Outdoor science centres and schools need a six-wheeled rocker-bogie rover to show groups how planetary rovers cross rough ground and take measurements. Pupils drive it over rocks on a dry, dusty practice field, stop it to read its instruments, and help to repair it. A teacher must be able to lift it into a car alone, and to change a wheel on the field with hand keys.

The rover carries three instruments that the centres already own. The first is a seismometer, 52 x 76 mm and 54 mm high, of 350 g, fed by 5 V USB and held by two M3 threads 52 mm apart. The second is a weather meter, 105 x 43 x 10 mm, which needs moving air. The third is an action camera with a two-prong foot, which should look ahead from a raised place. A short word on the rover's face should be readable by a group standing in front of it.

It is a mid-priced product: cost matters, but ease of repair matters more. Processes and suppliers are open.

| Target | Value |
|---|---|
| Volume | 20 a year |
| Length x width x height, everything fitted | at most 850 x 600 x 700 mm |
| Mass with instruments | at most 13 kg |
| Speed up a firm 10 degree slope | at least 0.15 m/s |
| Any one wheel on a 100 mm rock | the other five stay on the ground |
| Clearance under the body | at least 200 mm |
| Tightest curve | centre at most 550 mm from the rover's centreline |
| Running time, mixed lessons | 5 h on a charge |
| Supply | 14.8 V nominal; the centres' 16.8 V, 2 A charger with 5.5 x 2.5 plug |
| Surroundings | dry, dust, full sun, air to 40 °C |
| Face | word readable at 5 m |

# The design

**What the ground does to 13 kg**

The limit of 13 kg weighs 128 N, or 21 N a wheel. On rocks I let one corner wheel carry a third, 43 N, and take 50 N sideways at a tread. The 10 degree slope, with 5% rolling resistance, needs 128 x (0.174 + 0.05) = 28.7 N. When the rover is about to tip backward, each rear wheel carries 64 N, 188 mm behind the rocker's pivot. That is 12 N m for whatever keeps the body level.

**Wheel size and drive**

I choose 150 mm tyres, each with its own 12 V gearmotor: 31 rpm unloaded, 0.39 N m rated, 1.4 N m at stall. The slope needs 28.7 x 0.075 / 6 = 0.36 N m a wheel. At that torque the motor turns at about 31 x (1 - 0.36/1.4) = 23 rpm, or 0.18 m/s. A 100 mm wheel would need less torque but reach only 0.135 m/s.

The gearbox's own bearings carry the wheel. Its middle lies 14.5 mm from the motor's face, so 43 N gives 0.62 N m; 50 N sideways at the tread adds 50 x 0.075 = 3.75 N m. Together they put about 700 MPa in the 4 mm shaft, and some 800 MPa at its flat, which ordinary steel may not bear. Separate axle bearings would lengthen every foot; instead the motors are bought with hardened shafts, like the steering's. The risk stays open until the maker states the shaft's strength and the gearbox's side load; if they fall short, the feet need axle bearings. The tyre is bought. Its rim is printed in nylon powder, since 120 rims a year don't pay for a mould. Metal sleeves in the rim take the screws' clamping force.

**Why the corners steer**

Skidding round needs no steering parts. But four corner wheels dragged sideways 300 mm from the middle axle resist with 4 x 21 x 0.8 x 0.3 = 20 N m. Driving against that takes about 1.4 N m a wheel, the motors' stall torque. So all four corners steer.

Turning a loaded tyre on the spot takes roughly 43 x 0.8 x 0.02 = 0.7 N m. The steering motor gives 0.6 N m rated and 1.4 at stall, enough for short moves. A curve about a point 500 mm to the side asks 41 degrees of the inner front leg; a pin stops each leg at 45.

**Keeping the body level: bar or gears**

The body must take the mean pitch of the two rockers. Bevel gears on a split cross shaft would do it, but 12 N m on a 25 mm gear radius is 480 N at the teeth, and the housing would fill the middle of the body. I use a bar that swings on the lid, joined by ball links to an upright on each rocker. The balls stand 110 mm above the pivots, but the links slant, so 12 N m acts on 103 mm and becomes 117 N.

The cross tube then stays in one piece, 12.68 mm outside and 9.5 inside. Its worst section is at the outer end of the hub that fixes it to the body's side. There 50 N at the floor, 292 mm below, and the side's 64 N, centred 42 mm further out, give 17.3 N m, or 126 MPa. For 6061-T6, which yields at 276 MPa, that leaves a factor above two.

**Travel over the rock**

Front, middle and rear axles are 300 mm apart. A middle wheel on a 100 mm rock tilts its bogie by asin(100/300) = 19.5 degrees and lifts the bogie's pivot by 69 mm, which tilts the rocker 11 degrees the other way. The joint between them turns 30.5 degrees; its stop is at 38. A front wheel on the rock asks 17 degrees and a rear wheel 15, where the stop is at 27. The body takes half of the rocker's tilt, so between these two a rear wheel on the rock asks only 15 / 2 = 7.5 degrees. Wide ribs on the body's hubs end this travel at 10; at 27, the left front motor cover would reach the display when the rover is lifted by that leg. The price is that a rear wheel on one such rock and the other side's middle wheel on another ask (15 + 11) / 2 = 13 degrees, so a wheel then leaves the ground.

**A frame that pupils can unscrew**

A welded frame would be lighter in parts, but a bent leg would need a welder. I build legs, rockers and bogies from 38.1 mm channel in 1.5 mm 5052 aluminium, with one hole pattern everywhere. Thirty channels in six shapes are cut by laser and bent, with no tool of their own. Connector plates and long link plates join them with #6-32 screws. Round hubs and collars are turned, and bearing blocks milled, from 6061. Motor covers, the head's shell, and the neck and camera clamps are printed.

Aluminium grows away from steel in the sun. A 0.01 mm press on a 19.05 mm bearing is gone after about 45 K. So each rocker and bogie bearing is also shut in between its block's shoulder and the channel's flange.

**The short steering column**

Each corner leg hangs on a 6.35 mm hardened shaft in two bearings. To keep the corner low, their centres are only 12.9 mm apart, while the tread is 225 mm below the lower one. So 50 N sideways puts 50 x (225 + 12.9) / 12.9 = 920 N on it, of 1070 N static. Dowels keep the two blocks in line, and the motor is tightened only after its coupler has centred it. A 3:1 gear pair drives an absolute encoder, so the controller knows the angle at switch-on.

**Instruments, head and power**

The body is a screwed box, 305 x 229 mm. The seismometer stands on its deck, and the weather meter lies behind a slot in the front. A plastic pipe carries the camera and a 192 x 96 mm LED matrix.

Ten motors at stall take 6 x 1.1 + 4 x 2 = 14.6 A and the regulators 2.7 A. The 14.8 V, 5.2 Ah pack, switch and fuse are therefore rated at 20 A. The switch cuts everything but the camera, which has its own cell, and a rear socket takes the charger. Five two-channel controllers sit on one board, with three relays for the drive motors.

**Cables across moving joints**

Motor bundles run inside the channels, loop freely at the steering and pass the sheet edges through grommets. Each makes one turn inside the body as slack for the rocker, is tied to the side plate, and ends in a keyed plug.

**Assembly and service**

The body is filled from the floor up, and the cross tube goes through it. Drives, legs and steering units are built into bogies and rockers, this suspension slides on, and the bundles are plugged in. Lid, links, neck, head and covers follow.

A wheel comes off by two screws with a 7/64 in hand key. A corner leg drops after a pinch screw and a set screw in its coupler, but its cable must be unplugged in the body, lose its plug and be drawn out.

**Check against the brief**

Seven changes aren't in the model yet and hold up its release: a larger pack, a fan for the weather meter, steering bearings further apart, the drive motors' 3 A limit, safe grips for lifting, covers against dust, and more room for a hand between the left front leg and the display.

- Volume: met; no piece needs a mould or press tool. Cost: not costed; to be priced before release.
- Size: met, 751 x 541 x 631 mm to the flags' tips, of 850 x 600 x 700.
- Mass: an estimated 11.8 kg as drawn; to be weighed with the larger pack. Lifting it into a car alone isn't shown: it has no handles, and safe grips have to be worked out.
- Slope speed: met by calculation, 0.18 m/s at 13 kg against 0.15; loose ground is to be tested.
- 100 mm rock: met for every wheel; the middle one is the limit, at about 125 mm. Grip while climbing is to be tested, and whether the 3 A that the drive motors share are enough for it.
- Clearance: met, 222 mm under the body against 200. The channels beside the wheels hang only about 54 mm above the floor, the price of driving each wheel directly.
- Curve: met, 500 mm of at most 550. The rover can't turn on the spot, which would need 62 degrees.
- Running time: missed at full rating. The pack holds 77 Wh, so 5 h allows 15 W on average. Computer, display and seismometer at full rating take 25 W, which is 28 W from the pack at 90% in the regulator, and empty it in about 2.8 h, before any driving. The pack must grow beyond 28 x 5 = 140 Wh, by what driving is found to take, within the 1.2 kg left; a place for it clear of the panel meter is still to be found.
- Supply: met, by a 14.8 V pack and a 5.5 x 2.5 socket for 24 V and 5 A, where the charger gives 16.8 V and 2 A.
- Surroundings: to be tested. The encoder mounts are PETG, which softens near 80 °C, since PLA would soften near 60 °C. The pads under the uprights are plastic in a clamped joint, so metal sleeves round their screws take the force. There are no seals beyond the bearings' shields, and dust reaches the boards through the body's open holes; covers, and the heat they keep in, have to be worked out.
- Face: seven lamps at 6 mm pitch give 39 mm letters, ample at 5 m, where the usual 1/200 asks 25; reading in full sun is to be tested.
- Instruments: all three have a place, but the weather meter's moving air is missed: at a stop in calm air none passes it. It needs a small fan, off while the seismometer listens. How the fan can draw outside air past the meter, without the body's warm air and without filling the body with dust, has to be worked out.

Other weak spots remain. One front wheel against a rock, with the other five pushing to the limit of their grip, takes 5 x 21 x 0.8 = 84 N and would overload its steering bearing. So the controllers must hold the six drive motors to 3 A in all, a setting not in the model yet: at most 1.4 x 3 / 1.1 = 3.8 N m, where the slope needs 6 x 0.36 = 2.2. On level ground the push is then at most 3.8 / 0.075 = 51 N, which puts 51 x (225 + 12.9) / 12.9 = 940 N on the bearing. Down 10 degrees the weight adds 128 x 0.174 = 22 N, and 73 N puts 1350 N on it, above its 1070, so a rock met downhill can still damage it. The upper bearing must rise until the two stand 20 mm apart, for 73 x (225 + 20) / 20 = 890 N. The controller also keeps the outer rear leg within 25 degrees, because further round it can meet the body. The rover must not be lifted by its left front leg, whose motor cover then comes within about 43 mm of the display. That spares a finger, which needs 25 mm by ISO 13854, but a hand needs 100 mm and could be caught there. This gap is missed; a place for head and camera further from that leg has to be worked out. A hard sideways knock can bend a wheel's 4 mm motor shaft; axle bearings would have to take it. There is no brake, so holding on a slope is to be tested. Lest it roll into pupils, relays short the drive motors whenever it stands or is switched off; on 10 degrees, 128 x 0.174 x 0.075 / 6 = 0.28 N m a wheel can then turn them at only 31 x 0.28 / 1.4 = 6 rpm, a creep of about 0.05 m/s. Unless the gears' friction is shown to prevent it, the drives need brakes.

design.py (build123d, millimetres) builds the pieces and their assembly, and ends with product, the parts list, where each made piece names the folder of its shop programs. Its other words: bodies: what moves as one, the first standing still; joins: how the copies of a body hold; joints: a tree, each at 0 in the pose drawn; stops: copies that meet at the end of a range; loops: pins that close a linkage; couples: gears, screws, belts and cables; rolls: how it runs on the floor; cables: drawn only; order: each copy with the way it comes from, and how far; show: about six seconds of the product at work; along: threaded on before the wire is fixed; yearly: how many are made in a year; spec: the ratings, loads, sizes and flows of such a product; turn: leaves its place by turning; drives: what moves each axis. Part 1 of 4:

FILE: design.py
"""Six-wheeled rocker-bogie rover of perforated channel. x is its left, y points to the rear."""
from collections import defaultdict
from math import asin, atan2, cos, degrees, hypot, radians, sin, sqrt, tan

from build123d import *

# Hole grid: 1/2 inch holes at 3/4 inch pitch, screw circles of 0.770 and 1.5 inch
CELL = 38.1
HALF = CELL / 2
BIG_HOLE = 12.9  # passes a 1/2 inch tube
RUN_HOLE = 13.5  # clears a tube that turns in it
SMALL_HOLE = 3.7  # passes a #6 screw
CIRCLE_R = 9.78
INNER = CIRCLE_R * sqrt(0.5)
OUTER = HALF * sqrt(0.5)
MARGIN = HALF - OUTER
WALL = 1.5
BEND_R = 1.5
INSIDE = HALF - WALL
CORNER_CUT = 13  # clears a brace at 45 degrees
PLATE_T, LID_T = 2, 2.5  # sides and link plates; lid and floor, which carry the neck and the deck
ACRYLIC_T = 3

# Threads and small hardware
UNC6, UNC6_PITCH = 3.5, 0.794
UNC4, UNC4_PITCH = 2.85, 0.635
M3, M3_HOLE = 3, 3.4
CAP_BORE = 6.2
SLIT, PRINTED_SLIT = 1, 2
PINCH_SEAT = 3
EDGE = 0.3
NUT_PLATE_T = 4
CONNECTOR = (19, 32.6)
RING_D = 26
ROCKER_GAP, BOGIE_GAP = 3, 6
WASHER_T, BOGIE_WASHER_T = 1.6, 2.5
INSERT_D, INSERT_L = 4, 5.7
SPRING_PIN_D, SPRING_PIN_L, SPRING_PIN_OUT = 3.5, 12, 1.5
LEG_BLOCK_H, LEG_BLOCK_T = 22, 10

# Tubes, collars and bearing blocks
TUBE_BORE = 12.7
TUBE_D, TUBE_ID = TUBE_BORE - 0.02, 9.5
CROSS_TUBE_L, BAR_L, SHORT_TUBE_L, PIVOT_TUBE_L = 381, 343, 76.2, 50.8
COLLAR_D, COLLAR_T, COLLAR_PINCH = 28, 10.3, 10.6
HUB_D, HUB_T, HUB_PINCH = 26, 8, 6.5
BLOCK, BLOCK_T, BLOCK_R, BLOCK_CHAMFER = 34.6, 6, 3.8, 1
R1212 = (12.7, 19.05, 3.97)
R4A = (6.35, 19.05, 7.14)
PRESS = 0.01  # outer rings in aluminium
PIVOT_SUNK = 0.3  # a pivot bearing lies below its block's face, clear of the flange that shuts it in

# Wheels and their drives
TYRE_R, TYRE_W, LUG_H, LUG_ROWS = 75, 86, 2.8, 20
RIM_R = 96.5 / 2  # bead seat of a 3.8 inch model truck tyre
RIM_W, RIM_WALL, RIM_LIP, RIM_MOUTH, SPOKES, SPOKE_W = 74, 2.5, 2, 42, 5, 4
RIM_OFFSET, RIM_PILOT, RIM_SLEEVE_L = 3, 5, 30  # the hub's face behind the middle, its depth in the rim, and the sleeves on it
RIM_FLOOR = RIM_SLEEVE_L - RIM_OFFSET
SCREW_WASHER_D, SCREW_WASHER_T = 7.9, 0.8
DRIVE_D, DRIVE_L, DRIVE_ENCODER_L, DRIVE_HOLES = 25, 54, 12.5, 17
DRIVE_SHAFT_D, DRIVE_SHAFT_L = 4, 12.5
FLAT = 0.5
MOUNT_T, MOUNT_FLOOR, MOUNT_TAP = 10.5, 3, 8
WHEEL_OUT = 0.5 + HUB_T + RIM_OFFSET  # from the channel's end to the wheel's middle

# Steering, downward from the middle of its channel
STEER_D, STEER_L, GEARBOX_L, STEER_HOLES = 32, 96, 38, 26
STEER_SHAFT_D, STEER_SHAFT_L = 6, 20
MOTOR_PLATE_T = 5
STANDOFF_D, STANDOFF_L = 6.35, 31.75
COUPLER_D, COUPLER_L, COUPLER_PINCH, COUPLER_STEP = 19, 28, 5.9, 15.5
COUPLER_SCREWS = (8, 22)
BOSS_D, COUPLER_BOSS, GEAR_BOSS = 8.4, 1.5, 0.5
SHAFT_D, SHAFT_L = R4A[0], 50.8
SEAT_BOSS_D, SEAT_BOSS = 23, 2  # bearings 12.9 apart: 50 N at the tread puts 920 N on one, of 1070 static
DOWEL_D, DOWEL_L, DOWELS = 3, 12, [(0, 14), (0, -14)]  # keep the two blocks in line
HUB_PLATE = (26, 32)
MOUNT_WEB, SPACER_D = 4, 6
MODULE, GEAR_TEETH, PINION_TEETH, GEAR_T, BACKLASH = 0.8, 48, 16, 5, 0.08
PINION_T, PINION_HUB_D, PINION_HUB_L, ENCODER_SHAFT = 7, 10, 6, 3.175
GEAR_CENTRES = MODULE * (GEAR_TEETH + PINION_TEETH) / 2
EAR_T, ENCODER_BUSH, MESH_SETTING = 4, 9.5, 1
STEER_RANGE = 45
STOP_R, STOP_D, STOP_L = 1.5 * HALF, 4.76, 15.9
DECK_Z = -HALF - STANDOFF_L
COUPLER_Z = DECK_Z + SEAT_BOSS
GEAR_Z = DECK_Z - 2 * BLOCK_T - MOUNT_WEB - SEAT_BOSS - GEAR_BOSS - GEAR_T
LEG_Z = GEAR_Z - HUB_T
AXLE_Z = LEG_Z - 3.5 * CELL
COVER_D, COVER_TOP, COVER_WALL, COVER_BAND, COVER_FOOT = 42, 106, 2, 39, 8.5

# Suspension, from the rocker's and the bogie's pivot
ROCKER_X = 159
STEP = CELL * sqrt(0.5)  # one cell along a slanted plate
ROCKER_NOSE, REAR_AXIS = -2 * CELL, 5 * CELL
KNEE = (ROCKER_NOSE - 4 * STEP, -4 * STEP)
ARM_Z = 3 * STEP
FRONT_AXIS = -ARM_Z - 3.5 * CELL
MIDDLE_AXLE = (STEP + 1.5 * CELL, -STEP - 2 * CELL)
PAD_T, PAD_FLOOR, PAD_L, UPRIGHT_Y = 8, MOUNT_WEB, 60, HALF
UPRIGHT_Z = HALF + PAD_FLOOR
UPRIGHT_BALL = 110
ROCKER_RANGE, BAR_RANGE = [-10, 9.87], 6.1  # the links bring one rocker to each end: one front wheel 140 above the other
STOP_HUB_L, STOP_HUB_TAP, STOP_RIB_R, STOP_SLEEVE_L = 23.9, 10, 21.5, 8

# Body, from the middle of the cross tube
BODY_W, BODY_L, BODY_H = 6 * CELL, 8 * CELL, 3 * CELL
BODY_FRONT = -4.5 * CELL
BODY_REAR = BODY_FRONT + BODY_L
BODY_Y = BODY_FRONT + BODY_L / 2
SIDE_X = BODY_W / 2 - PLATE_T
LID_Z = BODY_H / 2 + LID_T
BODY_PITCH = 3  # nose down, as the turnbuckles are set
CORNER_BAR, CORNER_L = 10, 34
SLOT_W, SLOT_H, SLOT_Z = 106, 12, -11
HOLDER_SCREWS = [(x, z) for x in (-32, 32) for z in (5.5, -25.5)]
HOLDER_L, HOLDER_H, HOLDER_Z, HOLDER_RAIL = 46, 15, -8.5, 2.2
WEATHER_L, WEATHER_LEAD_X = HOLDER_L - 3, 28
METER_AT, METER_CUT, SWITCH_AT, SWITCH_BUSH, SWITCH_L = (-55, 24), (84, 44), (60, 25), 11.9, 25
CHARGE_AT, CARD_WINDOW = (25, 25), (24, 14)

# Charging socket, 5.5 x 2.5
CHARGE_PIN = 2.45  # centre pin
CHARGE_MOUTH = 6.3  # opening for the plug
CHARGE_FLANGE = 13.8  # flange diameter
CHARGE_FLANGE_H = 2  # flange height
CHARGE_NECK = 12  # major diameter of the neck's thread
CHARGE_FLATS = 11  # across the neck's two flats
CHARGE_LEN = 14  # neck length behind the panel's front
CHARGE_DEEP = 10  # depth that the plug enters
CHARGE_PANEL = 2  # panel thickness assumed for the socket; the rear panel is 3
CHARGE_NUT = 14  # nut, across flats
CHARGE_NUT_H = 4.3  # nut height
CHARGE_TAGS = [[0, 0], [0, -4], [0, 4]]  # solder tags, as [x, y]: centre pin, sleeve, switch
CHARGE_TAG = [2.2, 0.4, 4.5]  # tag: width, thickness, length

# Differential
BAR_Y, BAR_Z, BAR_BALL = 2 * CELL, 105, 178
BEAM_W, BEAM_T = 9.5, 5
BEAM_SCREWS = (2 * CIRCLE_R, 4 * CIRCLE_R)  # from the ball
BAR_HUB_Z = LID_Z + BLOCK_T + 3 * WASHER_T
SADDLE_T = 3
CLAMP_RISE = BAR_Z - BAR_HUB_Z - HUB_T - SADDLE_T
CLAMP_T, CLAMP_FOOT, CLAMP_R, CLAMP_PINCH = 8, 7, 10, 13
BALL_D, ROD_END_L = 8, 17

# Neck, head and camera
NECK_AT = (1.5 * CELL, -3 * CELL)
NECK_D, NECK_WALL, NECK_L = 33.4, 3.38, 114  # 1 inch schedule 40 pipe
NECK_BORE = NECK_D + 0.15  # takes the pipe at its largest
NECK_HUB_D, NECK_HUB_H, NECK_HUB_FLOOR, NECK_PINCH, NECK_LUG = 39, 26, 8, 21, 7
NECK_HUB_SLIT, NECK_HUB_TURN = 2, 135  # its slit stays open on the smallest pipe; lug and jaws lie behind the neck
NECK_TOP = LID_Z + NECK_HUB_FLOOR + NECK_L
HEAD_Z, HEAD_TURN = 229, -6
HEAD_W, HEAD_H, HEAD_FRONT, HEAD_BACK, HEAD_WALL = 192, 96, -34, 22, 3.6
DISPLAY_T, LED_PITCH = 10, 6
DISPLAY_SOCKET, SOCKET_H = 68, 6
SOCKET_L, NECK_FLANGE_T = 16, 4
NECK_SCREWS = [(x, y) for x in (-24, 24) for y in (-11, 11)]
DISPLAY_SCREWS = [(x, z) for x in (-72, 72) for z in (-38, 38)]
BACK_SCREWS = [(x, z) for x in (-88, 88) for z in (-40, 40)]
CARRIER_SCREWS = [(x, z) for x in (-50, 50) for z in (-34, 34)]
CARRIER_Y = HEAD_FRONT + 10
UNO_HOLES = [(-20.32, -24.13), (31.75, -19.05), (31.75, 8.89)]  # Arduino Uno
SHIELD, SHIELD_LINK, SHIELD_RIBBON, SHIELD_SUPPLY = (76, 62), (0, -12), (22, 4), (-14, 4)
CAMERA_Z, CAMERA_TURN, CAMERA_REACH, CAMERA_SIDE, CAMERA_RISE = 158, 4, 41, 16, 36
CAMERA = (62, 24, 45)
PRONG = 3  # action camera foot
CHEEK = 2.5 * PRONG + 0.5

# Deck and boards
PCB_T = 1.6
DECK_POST, BOARD_POST, COMPUTER_POST = 12.7, 10, 20
STACK_POST = 12  # between stacked boards: over an 8.5 socket and a 2.5 header, and over the Uno's 11 high sockets
DECK_TOP = -BODY_H / 2 + DECK_POST + ACRYLIC_T
DECK = (216, -146, 132)
DECK_POSTS = [(s * x, y) for s in (-1, 1) for x, y in ((2.5 * CELL - OUTER, -4 * CELL + OUTER), (2.5 * CELL - OUTER, CELL + MARGIN), (HALF + OUTER, 3 * CELL + OUTER))]
BOARD = (196, -126, 39)
BOARD_Z = DECK_TOP + BOARD_POST
BOARD_TOP = BOARD_Z + PCB_T
BOARD_HOLES = [(s * x, y) for s in (-1, 1) for x, y in ((91, -116), (30, -75), (79, -20), (76, 33))] + [(10, 33)]
CONTROLLERS = [(56, -102), (56, -48), (0, -102), (-56, -102), (-56, -48)]
CONTROLLER_HOLES = [(-20, -17), (20, 17)]
CONTROLLER_HEADER, CONTROLLER_TERMINAL, CONTROLLER_PITCH = (0, -12), (-4, 16), 5
CONTROLLER_Z = BOARD_TOP + STACK_POST
TERMINAL_X, TERMINAL_W, TERMINAL_H, TERMINAL_PITCH, TERMINAL_ENTRY = 91, 7.6, 9, 3.5, 3.5
PLUG_NOSE = 7
TERMINAL_Y = {"front drive": -96, "front steering": -72, "middle drive": -48, "rear drive": -23, "rear steering": 24}
REGULATORS = {"5 V": (-10, -8), "12 V": (-58, -1)}
RELAYS = [(x, -48) for x in (-14, 0, 14)]  # short the drive motors at rest
BATTERY_IN, SERIAL_IN, HEAD_OUT, RIBBON_OUT, USB_OUT = (-40, 30), (28, -14), (56, -14), (42, 14), [(-16, 27), (0, 27)]
BATTERY, BATTERY_AT = (70, 74, 38), (-66, 86)  # eight 18650 cells, four across and two high
BATTERY_SOCKETS, BATTERY_SOCKET_H = [(-14, -30), (6, -30)], 8  # load and charge
XT60, XT60_PITCH, XT60_PIN, XT60_PLUG_H = (15.5, 8, 13), 7.2, 4.5, 10
STRAP_W, STRAP_T = 20, 1.5
COMPUTER_AT, COMPUTER_Z = (74, 90), DECK_TOP + COMPUTER_POST
COMPUTER_HOLES = [(x, y) for x in (-24.5, 24.5) for y in (-19, 39)]  # Raspberry Pi, 58 x 49
GPIO, COMPUTER_SUPPLY, COMPUTER_USB = (24.5, 10), (-25, 31), (1, -34)
MICRO_USB, ANGLED_PLUG = (5, 6.9, 1.85), (11, 11, 14)
SEISMOMETER_AT, SEISMOMETER_HOLES = (0, 90), [(0, -28), (0, 24)]

# Cables, grommets and ties
BUNDLE_D, LEAD_D, RIBBON_T, SUPPLY_D, WIRE_D = 4, 2, 1, 5, 1.6
GROMMET_D, GROMMET_BORE, GROMMET_LIP = 15.9, 9.5, 2.4  # for a 1/2 inch hole
TIE_W, TIE_T = 2.5, 1
LEG_TIE_Z, MOTOR_TIE_Z = CELL - INNER, 40
BODY_TIE_Y = (-5 * HALF, -3 * HALF, -HALF, HALF)
HOOD, HOOD_TAIL = (36, 33, 16), 14  # D-sub, nine ways
HOOD_Z = (TUBE_D + HOOD[2]) / 2

BASE = (Align.CENTER, Align.CENTER, Align.MIN)
HANGING = (Align.CENTER, Align.CENTER, Align.MAX)
X, Y, Z = Vector(1, 0, 0), Vector(0, 1, 0), Vector(0, 0, 1)


def square(half):
    return [(x, y) for x in (-half, half) for y in (-half, half)]


def drill(spots, d, depth, way=-Z):
    """Holes in the part being built, from each spot along a way."""
    for spot in spots:
        add(Solid.make_cylinder(d / 2, depth, Plane(Vector(spot), z_dir=way)), mode=Mode.SUBTRACT)


def pierced(outline, holes):
    """A face with round holes (x, y, d)."""
    face = outline.face()
    return Face(face.outer_wire(), [*face.inner_wires(), *[Wire.make_circle(d / 2, Plane((x, y, 0))) for x, y, d in holes]]) if holes else face


def flat_piece(outline, holes, thickness):
    face = pierced(outline, holes)
    with BuildPart() as piece:
        extrude(face, amount=thickness, dir=Z, clean=False)
    return piece.part


def turned(profile):
    """A piece turned about Z from its half section (r, z)."""
    with BuildPart() as piece:
        with BuildSketch(Plane.XZ) as section:
            Polygon(*profile, align=None)
        revolve(section.sketch, Axis.Z)
    return piece.part


def ring(outer, bore, length, edge=EDGE):
    r, b = outer / 2, bore / 2
    if not edge:
        return turned([(b, 0), (r, 0), (r, length), (b, length)])
    return turned([(b + edge, 0), (r - edge, 0), (r, edge), (r, length - edge), (r - edge, length), (b + edge, length), (b, length - edge), (b, edge)])


# ---------------------------------------------------------------- channels and plates

def channel_holes(length):
    """One face of a channel, from its first large hole."""
    count, holes = round(length / HALF) - 1, []
    for k in range(count):
        around = square(INNER) + square(OUTER) + [(0, CIRCLE_R), (0, -CIRCLE_R)]
        holes += [(k * HALF, 0, BIG_HOLE)] + [(k * HALF + x, y, SMALL_HOLE) for x, y in around]
    return holes + [((k - 0.5) * HALF, 0, SMALL_HOLE) for k in range(count + 1)]


def corner_cut(side):
    """What a flange loses at its first end: on its free edge (side 1), or with the web (side -1)."""
    if side > 0:
        return [(-HALF, HALF), (-HALF, HALF - CORNER_CUT), (CORNER_CUT - HALF, HALF)]
    root = WALL + BEND_R - HALF
    return [(-HALF, -HALF), (CORNER_CUT - HALF, -HALF), (CORNER_CUT - HALF, root), (-HALF, root + CORNER_CUT)]


def face_holes(length, cut, pivot):
    """The holes that stay in the flanges and in the web of a channel with a corner cut. pivot: where a tube turns in the flanges."""
    holes = channel_holes(length)
    reach = 2 * HALF - CORNER_CUT - (WALL + BEND_R) * (cut < 0)
    flange = [(x, z, RUN_HOLE if (x, z) == (pivot, 0) else d) for x, z, d in holes if not cut or (reach - cut * z + x) * sqrt(0.5) > d / 2 + WALL]
    web = [(x, y, d) for x, y, d in holes if cut >= 0 or x - d / 2 > CORNER_CUT - HALF + WALL]
    return flange, web


def channel(length, cut=0, pivot=None):
    """Along X from its first large hole, open to +Z."""
    flange, web = face_holes(length, cut, pivot)
    with BuildPart() as piece:
        with BuildSketch(Plane.YZ.offset(-HALF)) as section:
            Rectangle(CELL, CELL)
            with Locations((0, WALL)):
                Rectangle(2 * INSIDE, CELL, mode=Mode.SUBTRACT)
            fillet(section.vertices().group_by(Axis.Y)[0], BEND_R + WALL)
            fillet([v for v in section.vertices() if abs(v.Y + INSIDE) < 0.01], BEND_R)
        extrude(section.sketch, amount=length)
        with BuildSketch(Plane.XZ) as sides:
            for size in {d for _, _, d in flange}:
                with Locations([(x, z) for x, z, d in flange if d == size]):
                    Circle(size / 2)
            if cut:
                Polygon(*corner_cut(cut), align=None)
        extrude(sides.sketch, amount=CELL, both=True, mode=Mode.SUBTRACT)
        with BuildSketch(Plane.XY.offset(-HALF)) as floor:
            for size in (SMALL_HOLE, BIG_HOLE):
                with Locations([(x, y) for x, y, d in web if d == size]):
                    Circle(size / 2)
        extrude(floor.sketch, amount=WALL, mode=Mode.SUBTRACT)
    return piece.part


def make_channel_38():
    return channel(CELL)


def make_channel_76():
    return channel(2 * CELL, pivot=CELL)


def make_channel_95():
    return channel(2.5 * CELL)


def make_channel_114():
    return channel(3 * CELL)


def make_middle_channel():
    return channel(2.5 * CELL, cut=-1)


def make_rocker_channel():
    return channel(6 * CELL, cut=1, pivot=-ROCKER_NOSE)


def grid_holes(columns, rows):
    """The body's pattern plate, about its middle."""
    around = square(INNER) + square(OUTER) + [p for s in (-1, 1) for p in ((s * CIRCLE_R, 0), (0, s * CIRCLE_R))]
    around += [p for x, y in square(1) for p in ((x * MARGIN, y * OUTER), (x * OUTER, y * MARGIN))]
    holes = []
    for i in range(columns):
        for j in range(rows):
            x0, y0 = (i - (columns - 1) / 2) * CELL, (j - (rows - 1) / 2) * CELL
            between = [(-HALF, 0)] * (i > 0) + [(0, -HALF)] * (j > 0) + [(-HALF, -HALF)] * (i > 0 and j > 0)
            holes += [(x0, y0, BIG_HOLE)] + [(x0 + x, y0 + y, SMALL_HOLE) for x, y in around + between]
    return holes


def make_floor():
    return flat_piece(Rectangle(BODY_W, BODY_L), grid_holes(6, 8), LID_T)


def make_lid():
    pivot = BAR_Y - BODY_Y
    holes = [h for h in grid_holes(6, 8) if hypot(h[0], h[1] - pivot) > CIRCLE_R]
    return flat_piece(Rectangle(BODY_W, BODY_L), holes + [(0, pivot, RUN_HOLE)], LID_T)


def make_side_plate():
    return flat_piece(Rectangle(BODY_L, BODY_H), grid_holes(8, 3), PLATE_T)


PLATE_END = 4 * CELL


def link_plate(run_hole=None, end_hole=BIG_HOLE):
    """Five hub patterns in a row along X. run_hole: the one in which a tube turns."""
    circle = [(CIRCLE_R * cos(radians(a)), CIRCLE_R * sin(radians(a))) for a in range(0, 360, 45)]
    sizes = [RUN_HOLE if k == run_hole else BIG_HOLE for k in range(4)] + [end_hole]
    holes = [h for k, d in enumerate(sizes) for h in [(k * CELL, 0, d)] + [(k * CELL + x, y, SMALL_HOLE) for x, y in circle]]
    return flat_piece(Pos(PLATE_END / 2, 0) * SlotCenterToCenter(PLATE_END, CELL), holes, PLATE_T)


def make_link_plate():
    """On the bogie, which turns about the fourth pattern."""
    return link_plate(run_hole=3)


def tube_seat():
    """A 1/2 inch hole with a flat on +X, for the bogie's tube."""
    with BuildSketch() as seat:
        Circle(TUBE_BORE / 2)
        with Locations((TUBE_BORE - FLAT, 0)):
            Rectangle(TUBE_BORE, TUBE_BORE, mode=Mode.SUBTRACT)
        fillet([v for v in seat.vertices() if abs(v.Y) > 1], 2.5)
    return seat.sketch


def make_rocker_plate():
    blank, seat = link_plate(end_hole=TUBE_BORE - 3 * FLAT), Pos(PLATE_END, 0) * tube_seat()
    with BuildPart() as piece:
        add(blank)
        extrude(seat, amount=PLATE_T, dir=Z, mode=Mode.SUBTRACT)
    return piece.part


HUB_SCREWS = [(0, CIRCLE_R), (0, -CIRCLE_R)]


def hub_holes(d):
    """A hub pattern for four screws and two spring pins."""
    return [(0, 0, BIG_HOLE)] + [(x, y, d) for x, y in square(INNER)] + [(x, y, SPRING_PIN_D) for x, y in HUB_SCREWS]


def make_rocker_spacer():
    return flat_piece(Circle(RING_D / 2), hub_holes(SMALL_HOLE), ROCKER_GAP)


def make_bogie_spacer():
    return flat_piece(Circle(RING_D / 2), hub_holes(SMALL_HOLE), BOGIE_GAP)


def make_screw_plate():
    return flat_piece(Circle(RING_D / 2 + 1), hub_holes(UNC6), NUT_PLATE_T)


def make_hub_plate():
    """Backs the web under a steering hub, from bend to bend."""
    return flat_piece(RectangleRounded(*HUB_PLATE, 2), [(0, 0, 7)] + [(x, y, SMALL_HOLE) for x, y in HUB_SCREWS], PLATE_T)


CONNECTOR_HOLES = [(x * MARGIN, y * OUTER) for x, y in square(1)]


def make_connector():
    return flat_piece(RectangleRounded(*CONNECTOR, 3), [(x, y, UNC6) for x, y in CONNECTOR_HOLES], NUT_PLATE_T)


SADDLE_HOLES = square(OUTER) + [(0, CIRCLE_R), (0, -CIRCLE_R)]


def make_saddle():
    return flat_piece(RectangleRounded(CELL, CELL, 5), [(x, y, SMALL_HOLE) for x, y in SADDLE_HOLES], SADDLE_T)


def panel(holes, windows):
    rim = [(x * OUTER, z * (BODY_H / 2 + PLATE_T - MARGIN)) for x, z in square(1)] + [(x * (BODY_W / 2 - MARGIN), z * OUTER) for x, z in square(1)]
    with BuildSketch() as outline:
        RectangleRounded(BODY_W, 2 * LID_Z, 1)
        for spot, size in windows:
            with Locations(spot):
                RectangleRounded(*size, 1, mode=Mode.SUBTRACT)
    return flat_piece(outline.sketch, [(x, z, SMALL_HOLE) for x, z in rim] + holes, ACRYLIC_T)


def make_front_panel():
    return panel([(x, z, M3_HOLE) for x, z in HOLDER_SCREWS], [((0, SLOT_Z), (SLOT_W, SLOT_H))])


def make_rear_panel():
    return panel([(*SWITCH_AT, SWITCH_BUSH + 0.4), (*CHARGE_AT, CHARGE_NECK + 0.2)], [(METER_AT, METER_CUT), ((COMPUTER_AT[0], COMPUTER_Z), CARD_WINDOW)])


def shifted(spots, by):
    return [(x + by[0], y + by[1]) for x, y, *_ in spots]


def make_deck():
    width, front, rear = DECK
    with BuildSketch() as outline:
        with Locations((0, (front + rear) / 2)):
            RectangleRounded(width, rear - front, 5)
        with Locations([(BATTERY_AT[0] + s * (BATTERY[0] / 2 + 1), BATTERY_AT[1]) for s in (-1, 1)]):
            RectangleRounded(4, STRAP_W + 2, 1, mode=Mode.SUBTRACT)
    holes = [(x, y, SMALL_HOLE) for x, y in DECK_POSTS] + [(x, y, 2.8) for x, y in shifted(COMPUTER_HOLES, COMPUTER_AT)]
    holes += [(x, y, M3_HOLE) for x, y in BOARD_HOLES + shifted(SEISMOMETER_HOLES, SEISMOMETER_AT)]
    return flat_piece(outline.sketch, holes, ACRYLIC_T)


def make_head_back():
    play = 2 * HEAD_WALL + 0.6
    return flat_piece(RectangleRounded(HEAD_W - play, HEAD_H - play, 1), [(x, z, 3.1) for x, z in BACK_SCREWS], ACRYLIC_T)


def make_carrier():
    return flat_piece(RectangleRounded(112, 78, 4), [(x, z, M3_HOLE) for x, z in CARRIER_SCREWS + UNO_HOLES], ACRYLIC_T)


def make_control_board():
    width, front, rear = BOARD
    holes = BOARD_HOLES + [p for spot in CONTROLLERS for p in shifted(CONTROLLER_HOLES, spot)]
    pins = shifted([(s * XT60_PITCH / 2, 0) for s in (-1, 1)], BATTERY_IN)
    return flat_piece(Pos(0, (front + rear) / 2) * Rectangle(width, rear - front), [(x, y, 3.2) for x, y in holes] + [(x, y, XT60_PIN) for x, y in pins], PCB_T)


def make_shield():
    return flat_piece(Rectangle(*SHIELD), [(x, y, 3.2) for x, y in UNO_HOLES], PCB_T)


# ---------------------------------------------------------------- machined pieces

def pinch(x, z, reach=20):
    """A #6 pinch screw along Y across a slit: counterbore, clearance hole and thread."""
    drill([(x, PINCH_SEAT, z)], CAP_BORE, reach, Y)
    drill([(x, 0, z)], SMALL_HOLE, PINCH_SEAT, Y)
    drill([(x, 0, z)], UNC6, reach, -Y)


def slit(reach, height, width=SLIT):
    add(Solid.make_box(reach, width, height, Plane((0, -width / 2, 0))), mode=Mode.SUBTRACT)


def clamp_ring(outer, bore, thickness, pinch_x, face_holes=None, set_screw=False):
    with BuildPart() as piece:
        add(ring(outer, bore, thickness))
        pinch(pinch_x, thickness / 2)
        slit(outer, thickness)
        if face_holes:
            drill([(x, y, thickness) for x, y in HUB_SCREWS], face_holes, thickness)
        if set_screw:
            drill([(0, 0, thickness / 2)], M3, outer, -X)
    return piece.part


def make_collar():
    return clamp_ring(COLLAR_D, TUBE_BORE, COLLAR_T, COLLAR_PINCH)


def make_tube_hub():
    return clamp_ring(COLLAR_D, TUBE_BORE, HUB_T, COLLAR_PINCH, UNC6)


def make_wheel_hub():
    return clamp_ring(HUB_D, DRIVE_SHAFT_D, HUB_T, HUB_PINCH, UNC6, True)


def make_steering_hub():
    return clamp_ring(HUB_D, SHAFT_D, HUB_T, HUB_PINCH, SMALL_HOLE, True)


def stop_hub_outline():
    """Two ribs, each between two of a rocker's stop sleeves, in the middle of their travel."""
    low, high = ROCKER_RANGE
    rib = 2 * HALF * sin(radians(90 - high + low) / 2) - SPACER_D
    with BuildSketch() as outline:
        Circle(COLLAR_D / 2)
        RectangleRounded(rib, 2 * STOP_RIB_R, 1, rotation=(low + high) / 2 + ROCKER_TILT - BODY_PITCH)
        fillet([v for v in outline.vertices() if abs(hypot(v.X, v.Y) - COLLAR_D / 2) < 0.01 and abs(v.Y) > 1], 4.5)
    return outline.sketch


def make_stop_hub():
    """Fixes the cross tube to a side plate, and ends a rocker's travel. Tapped at both ends, for either side."""
    with BuildPart() as piece:
        extrude(stop_hub_outline(), amount=STOP_HUB_L)
        add(turned([(0, 0), (TUBE_BORE / 2, 0), (TUBE_BORE / 2, STOP_HUB_L - EDGE), (TUBE_BORE / 2 + EDGE, STOP_HUB_L), (0, STOP_HUB_L)]), mode=Mode.SUBTRACT)
        add(turned([(0, 0), (TUBE_BORE / 2 + EDGE, 0), (0, TUBE_BORE / 2 + EDGE)]), mode=Mode.SUBTRACT)
        drill([(x, y, 0) for x, y in HUB_SCREWS], UNC6, STOP_HUB_TAP, Z)
        drill([(x, y, STOP_HUB_L) for x, y in HUB_SCREWS], UNC6, STOP_HUB_TAP)
        pinch(COLLAR_PINCH, STOP_HUB_L / 2)
        slit(COLLAR_D, STOP_HUB_L)
    return piece.part


def make_coupler():
    r, low, high = COUPLER_D / 2, SHAFT_D / 2, STEER_SHAFT_D / 2
    with BuildPart() as piece:
        add(turned([(low + EDGE, 0), (BOSS_D / 2, 0), (BOSS_D / 2, COUPLER_BOSS), (r - EDGE, COUPLER_BOSS), (r, COUPLER_BOSS + EDGE), (r, COUPLER_L - EDGE), (r - EDGE, COUPLER_L),
                    (high + EDGE, COUPLER_L), (high, COUPLER_L - EDGE), (high, COUPLER_STEP), (low, COUPLER_STEP), (low, EDGE)]))
        for z in COUPLER_SCREWS:
            pinch(COUPLER_PINCH, z)
            drill([(0, 0, z)], M3, r, -X)
        slit(r, COUPLER_L)
    return piece.part


def make_steering_shaft():
    r = (SHAFT_D - 0.01) / 2
    with BuildPart() as piece:
        add(turned([(0, 0), (r - EDGE, 0), (r, EDGE), (r, SHAFT_L - EDGE), (r - EDGE, SHAFT_L), (0, SHAFT_L)]))
        with Locations((FLAT - SHAFT_D, 0, 0)):
            Box(SHAFT_D, SHAFT_D, SHAFT_L, align=BASE, mode=Mode.SUBTRACT)
    return piece.part


def gear_outline(teeth):
    """Involute teeth of 20 degrees, one of them on +X."""
    pitch = MODULE * teeth / 2
    base, tip, root = pitch * cos(radians(20)), pitch + MODULE, pitch - 1.25 * MODULE
    involute = lambda r: (t := sqrt(max(r * r / base ** 2 - 1, 0))) - atan2(t, 1)
    half = lambda r: radians(90 / teeth) - BACKLASH / (2 * pitch) + involute(pitch) - involute(r)
    spot = lambda r, a: Vector(r * cos(a), r * sin(a))
    start = max(base, root)
    radii = [start + (tip - start) * k / 4 for k in range(5)]
    edges = []
    for k in range(teeth):
        a, step = radians(360 * k / teeth), radians(360 / teeth)
        for s in (-1, 1):
            edges.append(Edge.make_spline([spot(r, a + s * half(r)) for r in radii]))
            if start > root:
                edges.append(Edge.make_line(spot(root, a + s * half(root)), spot(start, a + s * half(start))))
        edges.append(Edge.make_three_point_arc(spot(tip, a - half(tip)), spot(tip, a), spot(tip, a + half(tip))))
        edges.append(Edge.make_three_point_arc(spot(root, a + half(root)), spot(root, a + step / 2), spot(root, a + step - half(root))))
    return Face(Wire(edges))


def make_gear():
    with BuildPart() as piece:
        extrude(gear_outline(GEAR_TEETH), amount=GEAR_T, dir=Z)
        Cylinder(BOSS_D / 2, GEAR_T + GEAR_BOSS, align=BASE)
        drill([(0, 0, 0)], SHAFT_D, GEAR_T + GEAR_BOSS, Z)
        drill([(x, y, 0) for x, y in HUB_SCREWS], UNC6, GEAR_T, Z)
    return piece.part


def make_pinion():
    with BuildPart() as piece:
        extrude(gear_outline(PINION_TEETH), amount=PINION_T, dir=Z)
        Cylinder(PINION_HUB_D / 2, PINION_T + PINION_HUB_L, align=BASE)
        drill([(0, 0, 0)], ENCODER_SHAFT, PINION_T + PINION_HUB_L, Z)
        drill([(0, 0, PINION_T + PINION_HUB_L / 2)], M3, PINION_HUB_D, X)
    return piece.part


def square_block(thickness, holes, top_chamfer=False):
    """Fits inside a channel; the chamfer on z = 0, or on its top, clears the bends."""
    with BuildPart() as piece:
        with BuildSketch() as outline:
            RectangleRounded(BLOCK, BLOCK, BLOCK_R)
        extrude(outline.sketch, amount=thickness)
        chamfer(piece.edges().group_by(Axis.Z)[-1 if top_chamfer else 0], BLOCK_CHAMFER)
        drill([(x, y, 0) for x, y in square(OUTER)], holes, thickness, Z)
    return piece.part


def bearing_block(bearing, holes, boss=0, sunk=0):
    _, outer, width = bearing
    r, shoulder, top = (outer - PRESS) / 2, outer / 2 - 0.75, BLOCK_T + boss
    floor = top - sunk - width
    with BuildPart() as piece:
        add(square_block(BLOCK_T, holes, top_chamfer=sunk > 0))
        if boss:
            Cylinder(SEAT_BOSS_D / 2, top, align=BASE)
        add(turned([(0, 0), (shoulder, 0), (shoulder, floor), (r, floor), (r, top - EDGE), (r + EDGE, top), (0, top)]), mode=Mode.SUBTRACT)
    return piece.part


def make_pivot_block():
    """Its seat opens on the chamfered face, so that a channel's flange shuts the bearing in."""
    return bearing_block(R1212, UNC6, sunk=PIVOT_SUNK)


def make_lid_block():
    return bearing_block(R1212, SMALL_HOLE)


def make_steering_block():
    with BuildPart() as piece:
        add(bearing_block(R4A, SMALL_HOLE, SEAT_BOSS))
        drill([(x, y, 0) for x, y in DOWELS], DOWEL_D, BLOCK_T, Z)
    return piece.part


STEER_SCREWS = [(STEER_HOLES / 2 * x, STEER_HOLES / 2 * y) for x, y in ((1, 0), (0, 1), (-1, 0), (0, -1))]
DRIVE_SCREWS = [(-DRIVE_HOLES / 2, 0), (DRIVE_HOLES / 2, 0)]
SINK_D = 6.8  # ISO 10642 M3
STEER_PILOT, DRIVE_PILOT = 16, 7


def countersink(spots):
    with Locations([Location((x, y, 0), (180, 0, 0)) for x, y in spots]):
        CounterSinkHole(M3_HOLE / 2, SINK_D / 2, counter_sink_angle=90)


def make_motor_plate():
    with BuildPart() as piece:
        add(square_block(MOTOR_PLATE_T, SMALL_HOLE))
        Hole((STEER_PILOT + 0.1) / 2)
        countersink(STEER_SCREWS)
    return piece.part


MOUNT_W, MOUNT_H, MOUNT_POCKET = 2 * INSIDE - 0.05, 32.6, DRIVE_D + 0.4


def make_face_mount():
    """Its outer face is z = 0, flush with the channel's end."""
    with BuildPart() as piece:
        Box(MOUNT_W, MOUNT_H, MOUNT_T, align=BASE)
        drill([(0, 0, MOUNT_FLOOR)], MOUNT_POCKET, MOUNT_T, Z)
        drill([(0, 0, 0)], DRIVE_PILOT + 0.1, MOUNT_T, Z)
        countersink(DRIVE_SCREWS)
        drill([(MOUNT_W / 2, y, MARGIN) for y in (-OUTER, OUTER)], UNC6, MOUNT_TAP, -X)
        drill([(-MOUNT_W / 2, y, MARGIN) for y in (-OUTER, OUTER)], UNC6, MOUNT_TAP, X)
    return piece.part


LEG_BLOCK_SCREWS = [(x, MARGIN) for x in (-OUTER, OUTER)]


def make_leg_block():
    """Ties both flanges of a middle leg's open side to the bogie's outer flange, on which it lies at z = 0."""
    with BuildPart() as piece:
        Box(MOUNT_W, LEG_BLOCK_H, LEG_BLOCK_T, align=BASE)
        drill([(x, y, 0) for x, y in LEG_BLOCK_SCREWS], UNC6, LEG_BLOCK_T, Z)
        for s in (-1, 1):
            drill([(s * MOUNT_W / 2, -MARGIN, INSIDE - OUTER)], UNC6, MOUNT_TAP, -s * X)
    return piece.part


def make_corner_block():
    with BuildPart() as piece:
        Box(CORNER_L, CORNER_BAR, CORNER_BAR, align=(Align.CENTER, Align.MIN, Align.MIN))
        drill([(x, MARGIN - PLATE_T, 0) for x in (-OUTER, OUTER)], UNC6, CORNER_BAR, Z)
        drill([(x, 0, MARGIN) for x in (-MARGIN, MARGIN)], UNC6, CORNER_BAR, Y)
    return piece.part


def make_beam():
    return flat_piece(Pos(2 * CIRCLE_R, 0) * SlotCenterToCenter(4 * CIRCLE_R, BEAM_W), [(k * CIRCLE_R, 0, SMALL_HOLE) for k in range(5)], BEAM_T)


CLAMP_LUG = (BLOCK / 2, -7, 7)  # reach, underside and top, from the bore


def bar_clamp_outline():
    reach, under, top = CLAMP_LUG
    with BuildSketch() as outline:
        Circle(CLAMP_R)
        Polygon((-BLOCK / 2, -CLAMP_RISE), (BLOCK / 2, -CLAMP_RISE), (BLOCK / 2, CLAMP_FOOT - CLAMP_RISE), (CLAMP_R, CLAMP_FOOT - CLAMP_RISE), (CLAMP_R, under), (reach, under), (reach, top),
                (0, top), (-CLAMP_R, 0), (-CLAMP_R, CLAMP_FOOT - CLAMP_RISE), (-BLOCK / 2, CLAMP_FOOT - CLAMP_RISE), align=None)
        fillet([v for v in outline.vertices() if abs(abs(v.X) - CLAMP_R) < 0.01 and v.Y < -1 or 0 < v.X < CLAMP_R and v.Y > 1], 3)
    return outline.sketch


def make_bar_clamp():
    """The bore is along Z; it stands on -Y."""
    with BuildPart() as piece:
        extrude(bar_clamp_outline(), amount=CLAMP_T)
        drill([(0, 0, 0)], TUBE_BORE, CLAMP_T, Z)
        pinch(CLAMP_PINCH, CLAMP_T / 2, CLAMP_R)
        drill([(x, -CLAMP_RISE, CLAMP_T / 2) for x in (-OUTER, OUTER)], UNC6, CLAMP_FOOT + 1, Y)
        slit(BLOCK, CLAMP_T)
    return piece.part


def neck_outline(diameter):
    """A ring round the neck with a lug for its pinch screw on +X."""
    with BuildSketch() as outline:
        Circle(diameter / 2)
        with Locations((NECK_PINCH / 2 + 2.5, 0)):
            RectangleRounded(NECK_PINCH + 5, 2 * NECK_LUG, 2)
        fillet([v for v in outline.vertices() if abs(hypot(v.X, v.Y) - diameter / 2) < 0.01 and v.X > 0], 4.5)
    return outline.sketch


NECK_PINCH_Z = (NECK_HUB_FLOOR + NECK_HUB_H) / 2


def make_neck_hub():
    with BuildPart() as piece:
        extrude(neck_outline(NECK_HUB_D), amount=NECK_HUB_H)
        drill([(0, 0, NECK_HUB_FLOOR)], NECK_BORE, NECK_HUB_H, Z)
        drill([(0, 0, 0)], TUBE_BORE, NECK_HUB_FLOOR, Z)
        drill([(x, y, 0) for x, y in square(INNER)], UNC6, NECK_HUB_FLOOR, Z)
        pinch(NECK_PINCH, NECK_PINCH_Z)
        slit(2 * NECK_PINCH, NECK_HUB_H, NECK_HUB_SLIT)
        with Locations((NECK_PINCH, 0, NECK_HUB_FLOOR)):  # a cross cut frees both jaws from the floor, which is screwed to the lid
            Box(2 * NECK_PINCH, 2 * NECK_PINCH, NECK_HUB_SLIT, align=BASE, mode=Mode.SUBTRACT)
    return piece.part


def tube(length, holes=()):
    with BuildPart() as piece:
        add(ring(TUBE_D, TUBE_ID, length, 0))
        chamfer(piece.edges().filter_by(GeomType.CIRCLE).group_by(SortBy.RADIUS)[-1], EDGE)
        drill([(-TUBE_D, 0, z) for z in holes], SMALL_HOLE, 2 * TUBE_D, X)
    return piece.part


BAR_HOLES = [BAR_L / 2 + s * (BAR_BALL - d) for s in (-1, 1) for d in BEAM_SCREWS]
UPRIGHT_HOLES = [UPRIGHT_BALL - UPRIGHT_Z - d for d in BEAM_SCREWS]


def make_cross_tube():
    return tube(CROSS_TUBE_L)


def make_bogie_tube():
    """Its flat on +X keys it to the rocker's plates."""
    with BuildPart() as piece:
        add(tube(SHORT_TUBE_L))
        with Locations((TUBE_D - FLAT, 0, 0)):
            Box(TUBE_D, TUBE_D, SHORT_TUBE_L, align=BASE, mode=Mode.SUBTRACT)
    return piece.part


def make_pivot_tube():
    return tube(PIVOT_TUBE_L)


def make_balance_bar():
    return tube(BAR_L, BAR_HOLES)


def make_upright():
    return tube(SHORT_TUBE_L, UPRIGHT_HOLES)


def make_neck():
    return ring(NECK_D, NECK_D - 2 * NECK_WALL, NECK_L, 0)


# ---------------------------------------------------------------- printed pieces

def make_encoder_mount():
    """Hangs from z = 0; +X is outboard. Its horns on -X stop the leg's pin."""
    height, half_width, nose = DECK_Z - LEG_Z - 1, 24.5, 23
    horn = STOP_R * cos(radians(STEER_RANGE)) - STOP_D / 2
    pocket = BLOCK + 0.6
    with BuildPart() as piece:
        with BuildSketch() as outline:
            Polygon((-horn, -half_width), (nose - 5, -half_width), (nose, 5 - half_width), (nose, half_width - 5), (nose - 5, half_width), (-horn, half_width), align=None)
            fillet(outline.vertices().group_by(Axis.X)[0], 2)
        extrude(outline.sketch, amount=-height)
        with BuildSketch() as ear:
            Polygon((nose, 5 - half_width), (GEAR_CENTRES + 6, -7), (GEAR_CENTRES + 6, 7), (nose, half_width - 5), align=None)
            with Locations((GEAR_CENTRES, 0)):
                Circle(9.3)
        extrude(ear.sketch, amount=-EAR_T)
        with BuildSketch() as seat:
            with Locations((-5, 0)):
                RectangleRounded(pocket + 10, pocket, BLOCK_R)
        extrude(seat.sketch, amount=-BLOCK_T, mode=Mode.SUBTRACT)
        extrude(seat.sketch.moved(Pos(0, 0, -BLOCK_T - MOUNT_WEB)), amount=-height, mode=Mode.SUBTRACT)
        drill([(0, 0, GEAR_Z + GEAR_T + 2 - DECK_Z)], MODULE * (GEAR_TEETH + 2) + 2, height)
        with Locations((GEAR_CENTRES, 0, -EAR_T)):
            Box(16.2, 22, height, align=HANGING, mode=Mode.SUBTRACT)
        with Locations((GEAR_CENTRES, 0, -BLOCK_T - MOUNT_WEB)):
            Box(30, 22, height, align=HANGING, mode=Mode.SUBTRACT)
        drill([(0, 0, 0)], BIG_HOLE, height)
        drill([(x, y, 0) for x, y in square(OUTER)], SPACER_D, height)
        drill([(x, y, 0) for x, y in DOWELS], DOWEL_D + 0.6, height)
        with BuildSketch() as setting:  # the encoder slides to set the mesh
            with Locations((GEAR_CENTRES, 0)):
                SlotCenterToCenter(MESH_SETTING, ENCODER_BUSH + 0.3)
        extrude(setting.sketch, amount=-EAR_T, mode=Mode.SUBTRACT)
    return piece.part


def make_motor_cover():
    """Stands on the steering channel, with its cable duct toward -Y."""
    r, duct, duct_top = COVER_D / 2, 26, 96
    with BuildPart() as piece:
        add(turned([(0, HALF), (r + 0.8, HALF), (r + 0.8, COVER_BAND), (r, COVER_BAND + 0.8), (r, COVER_TOP - 5), (r - 5, COVER_TOP), (0, COVER_TOP)]))
        with BuildSketch(Plane.XY.offset(HALF)) as rib:
            Polygon((-9.5, -17), (-9.5, 3.5 - duct), (-6.5, -duct), (6.5, -duct), (9.5, 3.5 - duct), (9.5, -17), align=None)
        extrude(rib.sketch, amount=duct_top - HALF)
        with BuildSketch(Plane.YZ) as slope:
            Polygon((-duct, duct_top - 5), (-duct, duct_top), (-r - 0.5, duct_top), align=None)
        extrude(slope.sketch, amount=r, both=True, mode=Mode.SUBTRACT)
        with BuildSketch(Plane.XY.offset(HALF)) as sole:
            RectangleRounded(CELL, CELL - 2, 3)
        extrude(sole.sketch, amount=4, taper=30)
        with Locations([(x, y, HALF) for x, y in square(13.65)]):
            Box(7.4, 7.4, HALF - COVER_FOOT, align=HANGING)
        for x, y in square(1):
            with BuildSketch(Plane.XZ.offset(y * OUTER)) as barb:  # snaps into a hole as the flanges spring apart; spread them to let go
                Polygon(*[(x * (INSIDE + out), OUTER + up) for out, up in ((-0.3, -1.5), (0.5, 0.7), (0.5, 1.3), (-0.3, 1.3))][::x], align=None)
            extrude(barb.sketch, amount=1.1, both=True)
        bore, room = STEER_D / 2 + 1, r - COVER_WALL
        add(turned([(0, 0), (bore + 0.6, 0), (bore + 0.6, COVER_FOOT), (bore, COVER_FOOT + 0.6), (bore, COVER_BAND - 10), (room, COVER_BAND - 6), (room, COVER_TOP - 6),
                    (room - 4, COVER_TOP - COVER_WALL), (0, COVER_TOP - COVER_WALL)]), mode=Mode.SUBTRACT)
        with BuildSketch(Plane.YZ) as way:
            Polygon((0, HALF), (COVER_WALL - duct, HALF), (COVER_WALL - duct, duct_top - 6), (-room + 1, duct_top), (0, duct_top), align=None)
        extrude(way.sketch, amount=4.5, both=True, mode=Mode.SUBTRACT)
        with BuildSketch(Plane.YZ) as window:
            with Locations((0, 69.5)):
                SlotOverall(47, 10, rotation=90)
        extrude(window.sketch, amount=COVER_D, both=True, mode=Mode.SUBTRACT)
    return piece.part


def make_upright_pad():
    """Lies on the rocker under the upright's hub, which is the origin."""
    with BuildPart() as piece:
        with BuildSketch() as outline:
            with Locations((0, HALF - PAD_L / 2)):
                RectangleRounded(CELL, PAD_L, 1.5)
        extrude(outline.sketch, amount=PAD_T)
        with BuildSketch(Plane.XY.offset(PAD_FLOOR)) as recess:
            Circle(COLLAR_D / 2 + 1)
            with Locations((0, -26)):
                RectangleRounded(24, 13, 3)
                Rectangle(12, 32)
        extrude(recess.sketch, amount=PAD_T, mode=Mode.SUBTRACT)
        drill([(x * OUTER, -CELL + MARGIN - 2.5, PAD_T) for x in (-1, 1)], 5, 2)
        drill([(x, y, 0) for x, y in square(INNER) if x * y < 0], SPACER_D, PAD_T, Z)  # for the sleeves round the hub's screws
    return piece.part

def make_rim():
    """About Z from its middle, with the spokes on +Z."""
    face, bore, boss = RIM_W / 2, RIM_R - RIM_WALL, 14.5
    crown, pilot, mouth = face - 6, HUB_D / 2 + 0.15, -RIM_OFFSET - RIM_PILOT
    with BuildPart() as piece:
        add(turned([(0, -RIM_OFFSET), (boss, -RIM_OFFSET), (boss, face - 20), (bore + 0.5, face - 11), (bore + 0.5, face - 2), (RIM_MOUTH, face - 2), (boss, crown), (0, crown)]))
        with BuildSketch() as window:
            apex, spread = SPOKE_W / 2 / sin(radians(180 / SPOKES)), tan(radians(180 / SPOKES))
            Polygon((apex + 3, 0), (2 * bore, -(2 * bore - apex + 2) * spread), (2 * bore, (2 * bore - apex + 2) * spread), align=None)
            fillet(window.vertices().sort_by(Axis.X)[0], 13)
        with BuildSketch() as windows:
            with PolarLocations(0, SPOKES):
                add(window.sketch)
        extrude(windows.sketch, amount=face, mode=Mode.SUBTRACT)
        with BuildSketch(Plane.XY.offset(crown - 2)) as flutes:
            with PolarLocations(18.5, SPOKES, start_angle=180 / SPOKES):
                SlotCenterToCenter(5, 3.5)
        extrude(flutes.sketch, amount=face, mode=Mode.SUBTRACT)
        add(turned([(bore, -face), (RIM_R + RIM_LIP, -face), (RIM_R + RIM_LIP, 2 - face), (RIM_R, 2 - face), (RIM_R, face - 2), (RIM_R + RIM_LIP, face - 2), (RIM_R + RIM_LIP, face), (RIM_R - 1, face),
                    (RIM_MOUTH + 1.5, face - 1.5), (RIM_MOUTH + 1.5, face - 0.5), (RIM_MOUTH, face - 0.5), (RIM_MOUTH, face - 5), (bore, face - 10)]))
        add(turned([(pilot + 0.5, mouth), (boss + 1.5, mouth), (boss + 1.5, -2), (pilot, 1), (pilot, mouth + 0.5)]))  # centres on the hub
        drill([(0, 0, -RIM_OFFSET)], DRIVE_SHAFT_D + 0.3, face, Z)
        drill([(0, 0, RIM_FLOOR)], 19, face, Z)
        drill([(x, y, -RIM_OFFSET) for x, y in HUB_SCREWS], SPACER_D, RIM_SLEEVE_L, Z)
        drill([(x, y, RIM_FLOOR) for x, y in HUB_SCREWS], SCREW_WASHER_D + 0.5, face, Z)
    return piece.part


def make_head_shell():
    """Stands on the neck's axis; the display goes on -Y."""
    depth, middle = HEAD_BACK - HEAD_FRONT, (HEAD_BACK + HEAD_FRONT) / 2
    front = Plane((0, HEAD_FRONT, HEAD_H / 2), x_dir=X, z_dir=-Y)
    post_end = HEAD_BACK - ACRYLIC_T
    with BuildPart() as piece:
        with BuildSketch(front) as walls:
            Rectangle(HEAD_W, HEAD_H)
            Rectangle(HEAD_W - 2 * HEAD_WALL, HEAD_H - 2 * HEAD_WALL, mode=Mode.SUBTRACT)
        extrude(walls.sketch, amount=-depth)
        with BuildSketch(front) as flange:
            Rectangle(HEAD_W, HEAD_H)
            RectangleRounded(HEAD_W - 30, HEAD_H - 38, 5, mode=Mode.SUBTRACT)
        extrude(flange.sketch, amount=-3)
        with BuildSketch(front) as corners:
            with Locations(BACK_SCREWS):
                Rectangle(10, 10)
        extrude(corners.sketch, amount=HEAD_FRONT - post_end)
        with BuildSketch(front) as posts:
            with Locations(CARRIER_SCREWS):
                Circle(4.5)
        extrude(posts.sketch, amount=HEAD_FRONT - CARRIER_Y)
        with BuildSketch(Plane.YZ) as rail:
            Polygon((-20, 1), (16, 1), (16, 8), (-15, 8), (-20, HEAD_WALL), align=None)
        for x in (-24, 24):
            extrude(rail.sketch.moved(Pos(x, 0, 0)), amount=4.5, both=True)
        with Locations([(x * HEAD_W / 2, middle, HEAD_H / 2) for x in (-1, 1)]):
            Box(2.4, depth - 14, HEAD_H - 18, mode=Mode.SUBTRACT)
        with Locations((0, middle, HEAD_H)):
            Box(HEAD_W - 18, depth - 14, 2.4, mode=Mode.SUBTRACT)
        drill([(0, 0, 0)], 20, HEAD_WALL, Z)
        drill([(x, y, 0) for x, y in NECK_SCREWS], INSERT_D, 8, Z)
        drill([(x, HEAD_FRONT, HEAD_H / 2 + z) for x, z in DISPLAY_SCREWS], M3_HOLE, 3, Y)
        drill([(x, post_end, HEAD_H / 2 + z) for x, z in BACK_SCREWS], INSERT_D, INSERT_L + 3, -Y)
        drill([(x, CARRIER_Y, HEAD_H / 2 + z) for x, z in CARRIER_SCREWS], INSERT_D, INSERT_L + 3, -Y)
    return piece.part


NECK_CLAMP_H = HEAD_Z - NECK_TOP + SOCKET_L


def printed_pinch(z):
    """A #4 screw through a printed lug into an insert."""
    drill([(NECK_PINCH, 0, z)], 3.2, NECK_LUG, Y)
    drill([(NECK_PINCH, NECK_LUG, z)], CAP_BORE, NECK_LUG, Y)
    drill([(NECK_PINCH, 0, z)], INSERT_D, 2 * NECK_LUG, -Y)


def make_neck_clamp():
    """The pipe's socket opens at z = 0; the head sits on the flange."""
    with BuildPart() as piece:
        Cylinder(NECK_HUB_D / 2, NECK_CLAMP_H, align=BASE)
        extrude(neck_outline(NECK_HUB_D), amount=SOCKET_L)
        with BuildSketch(Plane.XY.offset(NECK_CLAMP_H)) as flange:
            RectangleRounded(NECK_HUB_D + 2, 57, 8)
        extrude(flange.sketch, amount=-NECK_FLANGE_T)
        drill([(0, 0, 0)], NECK_BORE, SOCKET_L, Z)
        drill([(0, 0, 0)], NECK_D - 2 * NECK_WALL, NECK_CLAMP_H, Z)
        drill([(y, x, NECK_CLAMP_H) for x, y in NECK_SCREWS], 3.2, NECK_FLANGE_T)
        printed_pinch(SOCKET_L / 2)
        slit(2 * NECK_PINCH, 2 * SOCKET_L, PRINTED_SLIT)
    return piece.part


CAMERA_BAND = 14


def make_camera_clamp():
    """Three prongs on -X take the camera's foot and its thumbscrew."""
    with BuildPart() as piece:
        extrude(neck_outline(NECK_HUB_D + 1), amount=CAMERA_BAND)
        with BuildSketch(Plane.XZ.offset(CAMERA_SIDE)) as arm:
            with Locations((-CAMERA_REACH, CAMERA_BAND / 2)):
                Circle(CAMERA_BAND / 2)
                Rectangle(CAMERA_REACH, CAMERA_BAND, align=(Align.MIN, Align.CENTER))
        extrude(arm.sketch, amount=CHEEK, both=True)
        with BuildSketch(Plane.XZ.offset(CAMERA_SIDE - CHEEK)) as boss:  # keeps the thumbscrew's nut from turning
            with Locations((-CAMERA_REACH, CAMERA_BAND / 2)):
                Circle(CAMERA_BAND / 2)
                RegularPolygon(8.3 / 2, 6, major_radius=False, rotation=90, mode=Mode.SUBTRACT)
        extrude(boss.sketch, amount=-4)
        with Locations([(-CAMERA_REACH, s * PRONG - CAMERA_SIDE, 0) for s in (-1, 1)]):
            Box(20, PRONG + 0.3, CAMERA_BAND, align=BASE, mode=Mode.SUBTRACT)
        drill([(-CAMERA_REACH, -10 - CAMERA_SIDE, CAMERA_BAND / 2)], 5.3, 20, Y)
        drill([(0, 0, 0)], NECK_BORE, CAMERA_BAND, Z)
        printed_pinch(CAMERA_BAND / 2)
        slit(2 * NECK_PINCH, CAMERA_BAND, PRINTED_SLIT)
    return piece.part


def make_meter_holder():
    """Its mouth lies on the front panel at z = 0, and Y is up. Air comes in by the slot, passes over and under the meter, and leaves by the vents and the back."""
    with BuildPart() as piece:
        with BuildSketch() as outline:
            with Locations((0, HOLDER_Z)):
                RectangleRounded(SLOT_W + 5, HOLDER_H + 5, 2)
        extrude(outline.sketch, amount=-HOLDER_L)
        with BuildSketch() as bosses:
            with Locations([(x, (z + HOLDER_Z) / 2) for x, z in HOLDER_SCREWS]):
                SlotCenterToCenter(17, 9, rotation=90)
        extrude(bosses.sketch, amount=-10)
        with Locations((0, HOLDER_Z, 0)):
            Box(SLOT_W, HOLDER_H, HOLDER_L - 2.4, align=HANGING, mode=Mode.SUBTRACT)
        with Locations([(x * (SLOT_W / 2 - 6), HOLDER_Z + y * (HOLDER_H - HOLDER_RAIL) / 2, 0) for x, y in square(1)]):
            Box(3, HOLDER_RAIL, HOLDER_L, align=HANGING)  # rails
        with Locations((0, HOLDER_Z, 0)):
            Box(SLOT_W - 24, HOLDER_H, HOLDER_L, align=HANGING, mode=Mode.SUBTRACT)
        with BuildSketch(Plane.XZ.offset(-HOLDER_Z)) as vents:
            with Locations((0, -26)):
                with GridLocations(10, 0, 7, 1):
                    SlotOverall(24, 5, rotation=90)
        extrude(vents.sketch, amount=HOLDER_H, both=True, mode=Mode.SUBTRACT)
        drill([(x, z, 0) for x, z in HOLDER_SCREWS], INSERT_D, INSERT_L + 3)
    return piece.part


# ---------------------------------------------------------------- bought pieces

def screw(d, length, head, height, key, style="button"):
    r, h = d / 2, head / 2
    with BuildPart() as piece:
        with BuildSketch(Plane.XZ) as section:
            with BuildLine():
                if style == "button":
                    Polyline((key * 0.65, height), (0, height), (0, -length), (r, -length), (r, 0), (h, 0), (h, 0.3))
                    RadiusArc((h, 0.3), (key * 0.65, height), -head * 0.6)
                elif style == "cap":
                    Polyline((0, height), (0, -length), (r, -length), (r, 0), (h, 0), (h, height - 0.3), (h - 0.3, height), close=True)
                else:
                    Polyline((0, 0), (0, -length), (r, -length), *([(r, r - h)] if h > r else []), (h, 0), close=True)
            make_face()
        revolve(section.sketch, Axis.Z)
        with BuildSketch(Plane.XY.offset(height)) as socket:
            RegularPolygon(key / 2, 6, major_radius=False)
        extrude(socket.sketch, amount=-max(0.65 * height, 1.2), mode=Mode.SUBTRACT)
    return piece.part


def make_button_screw(length):
    return screw(UNC6, length, 6.65, 1.85, 1.98)


def make_cap_screw(length):
    return screw(UNC6, length, 5.74, 3.5, 2.78, "cap")


def make_wheel_screw(length):
    """With its captive washer, whose underside is z = 0."""
    with BuildPart() as piece:
        with Locations((0, 0, SCREW_WASHER_T)):
            add(make_cap_screw(length))
        Cylinder(SCREW_WASHER_D / 2, SCREW_WASHER_T, align=BASE)
    return piece.part


def make_head_screw(length):
    return screw(UNC4, length, 5.4, 1.5, 1.59)


def make_board_screw(length):
    return screw(M3, length, 5.7, 1.65, 2)


def make_computer_screw():
    return screw(2.5, 6, 4.5, 2.5, 2, "cap")


def make_motor_screw(length):
    return screw(M3, length, 6.72, 0, 2, "countersunk")


def make_set_screw(length):
    return screw(M3, length, M3, 0, 1.5, "set")


def hexagon(across, bore, length):
    return flat_piece(RegularPolygon(across / 2, 6, major_radius=False), [(0, 0, bore)], length)


def make_dowel():
    r = DOWEL_D / 2
    return turned([(0, 0), (r - EDGE, 0), (r, EDGE), (r, DOWEL_L - EDGE), (r - EDGE, DOWEL_L), (0, DOWEL_L)])
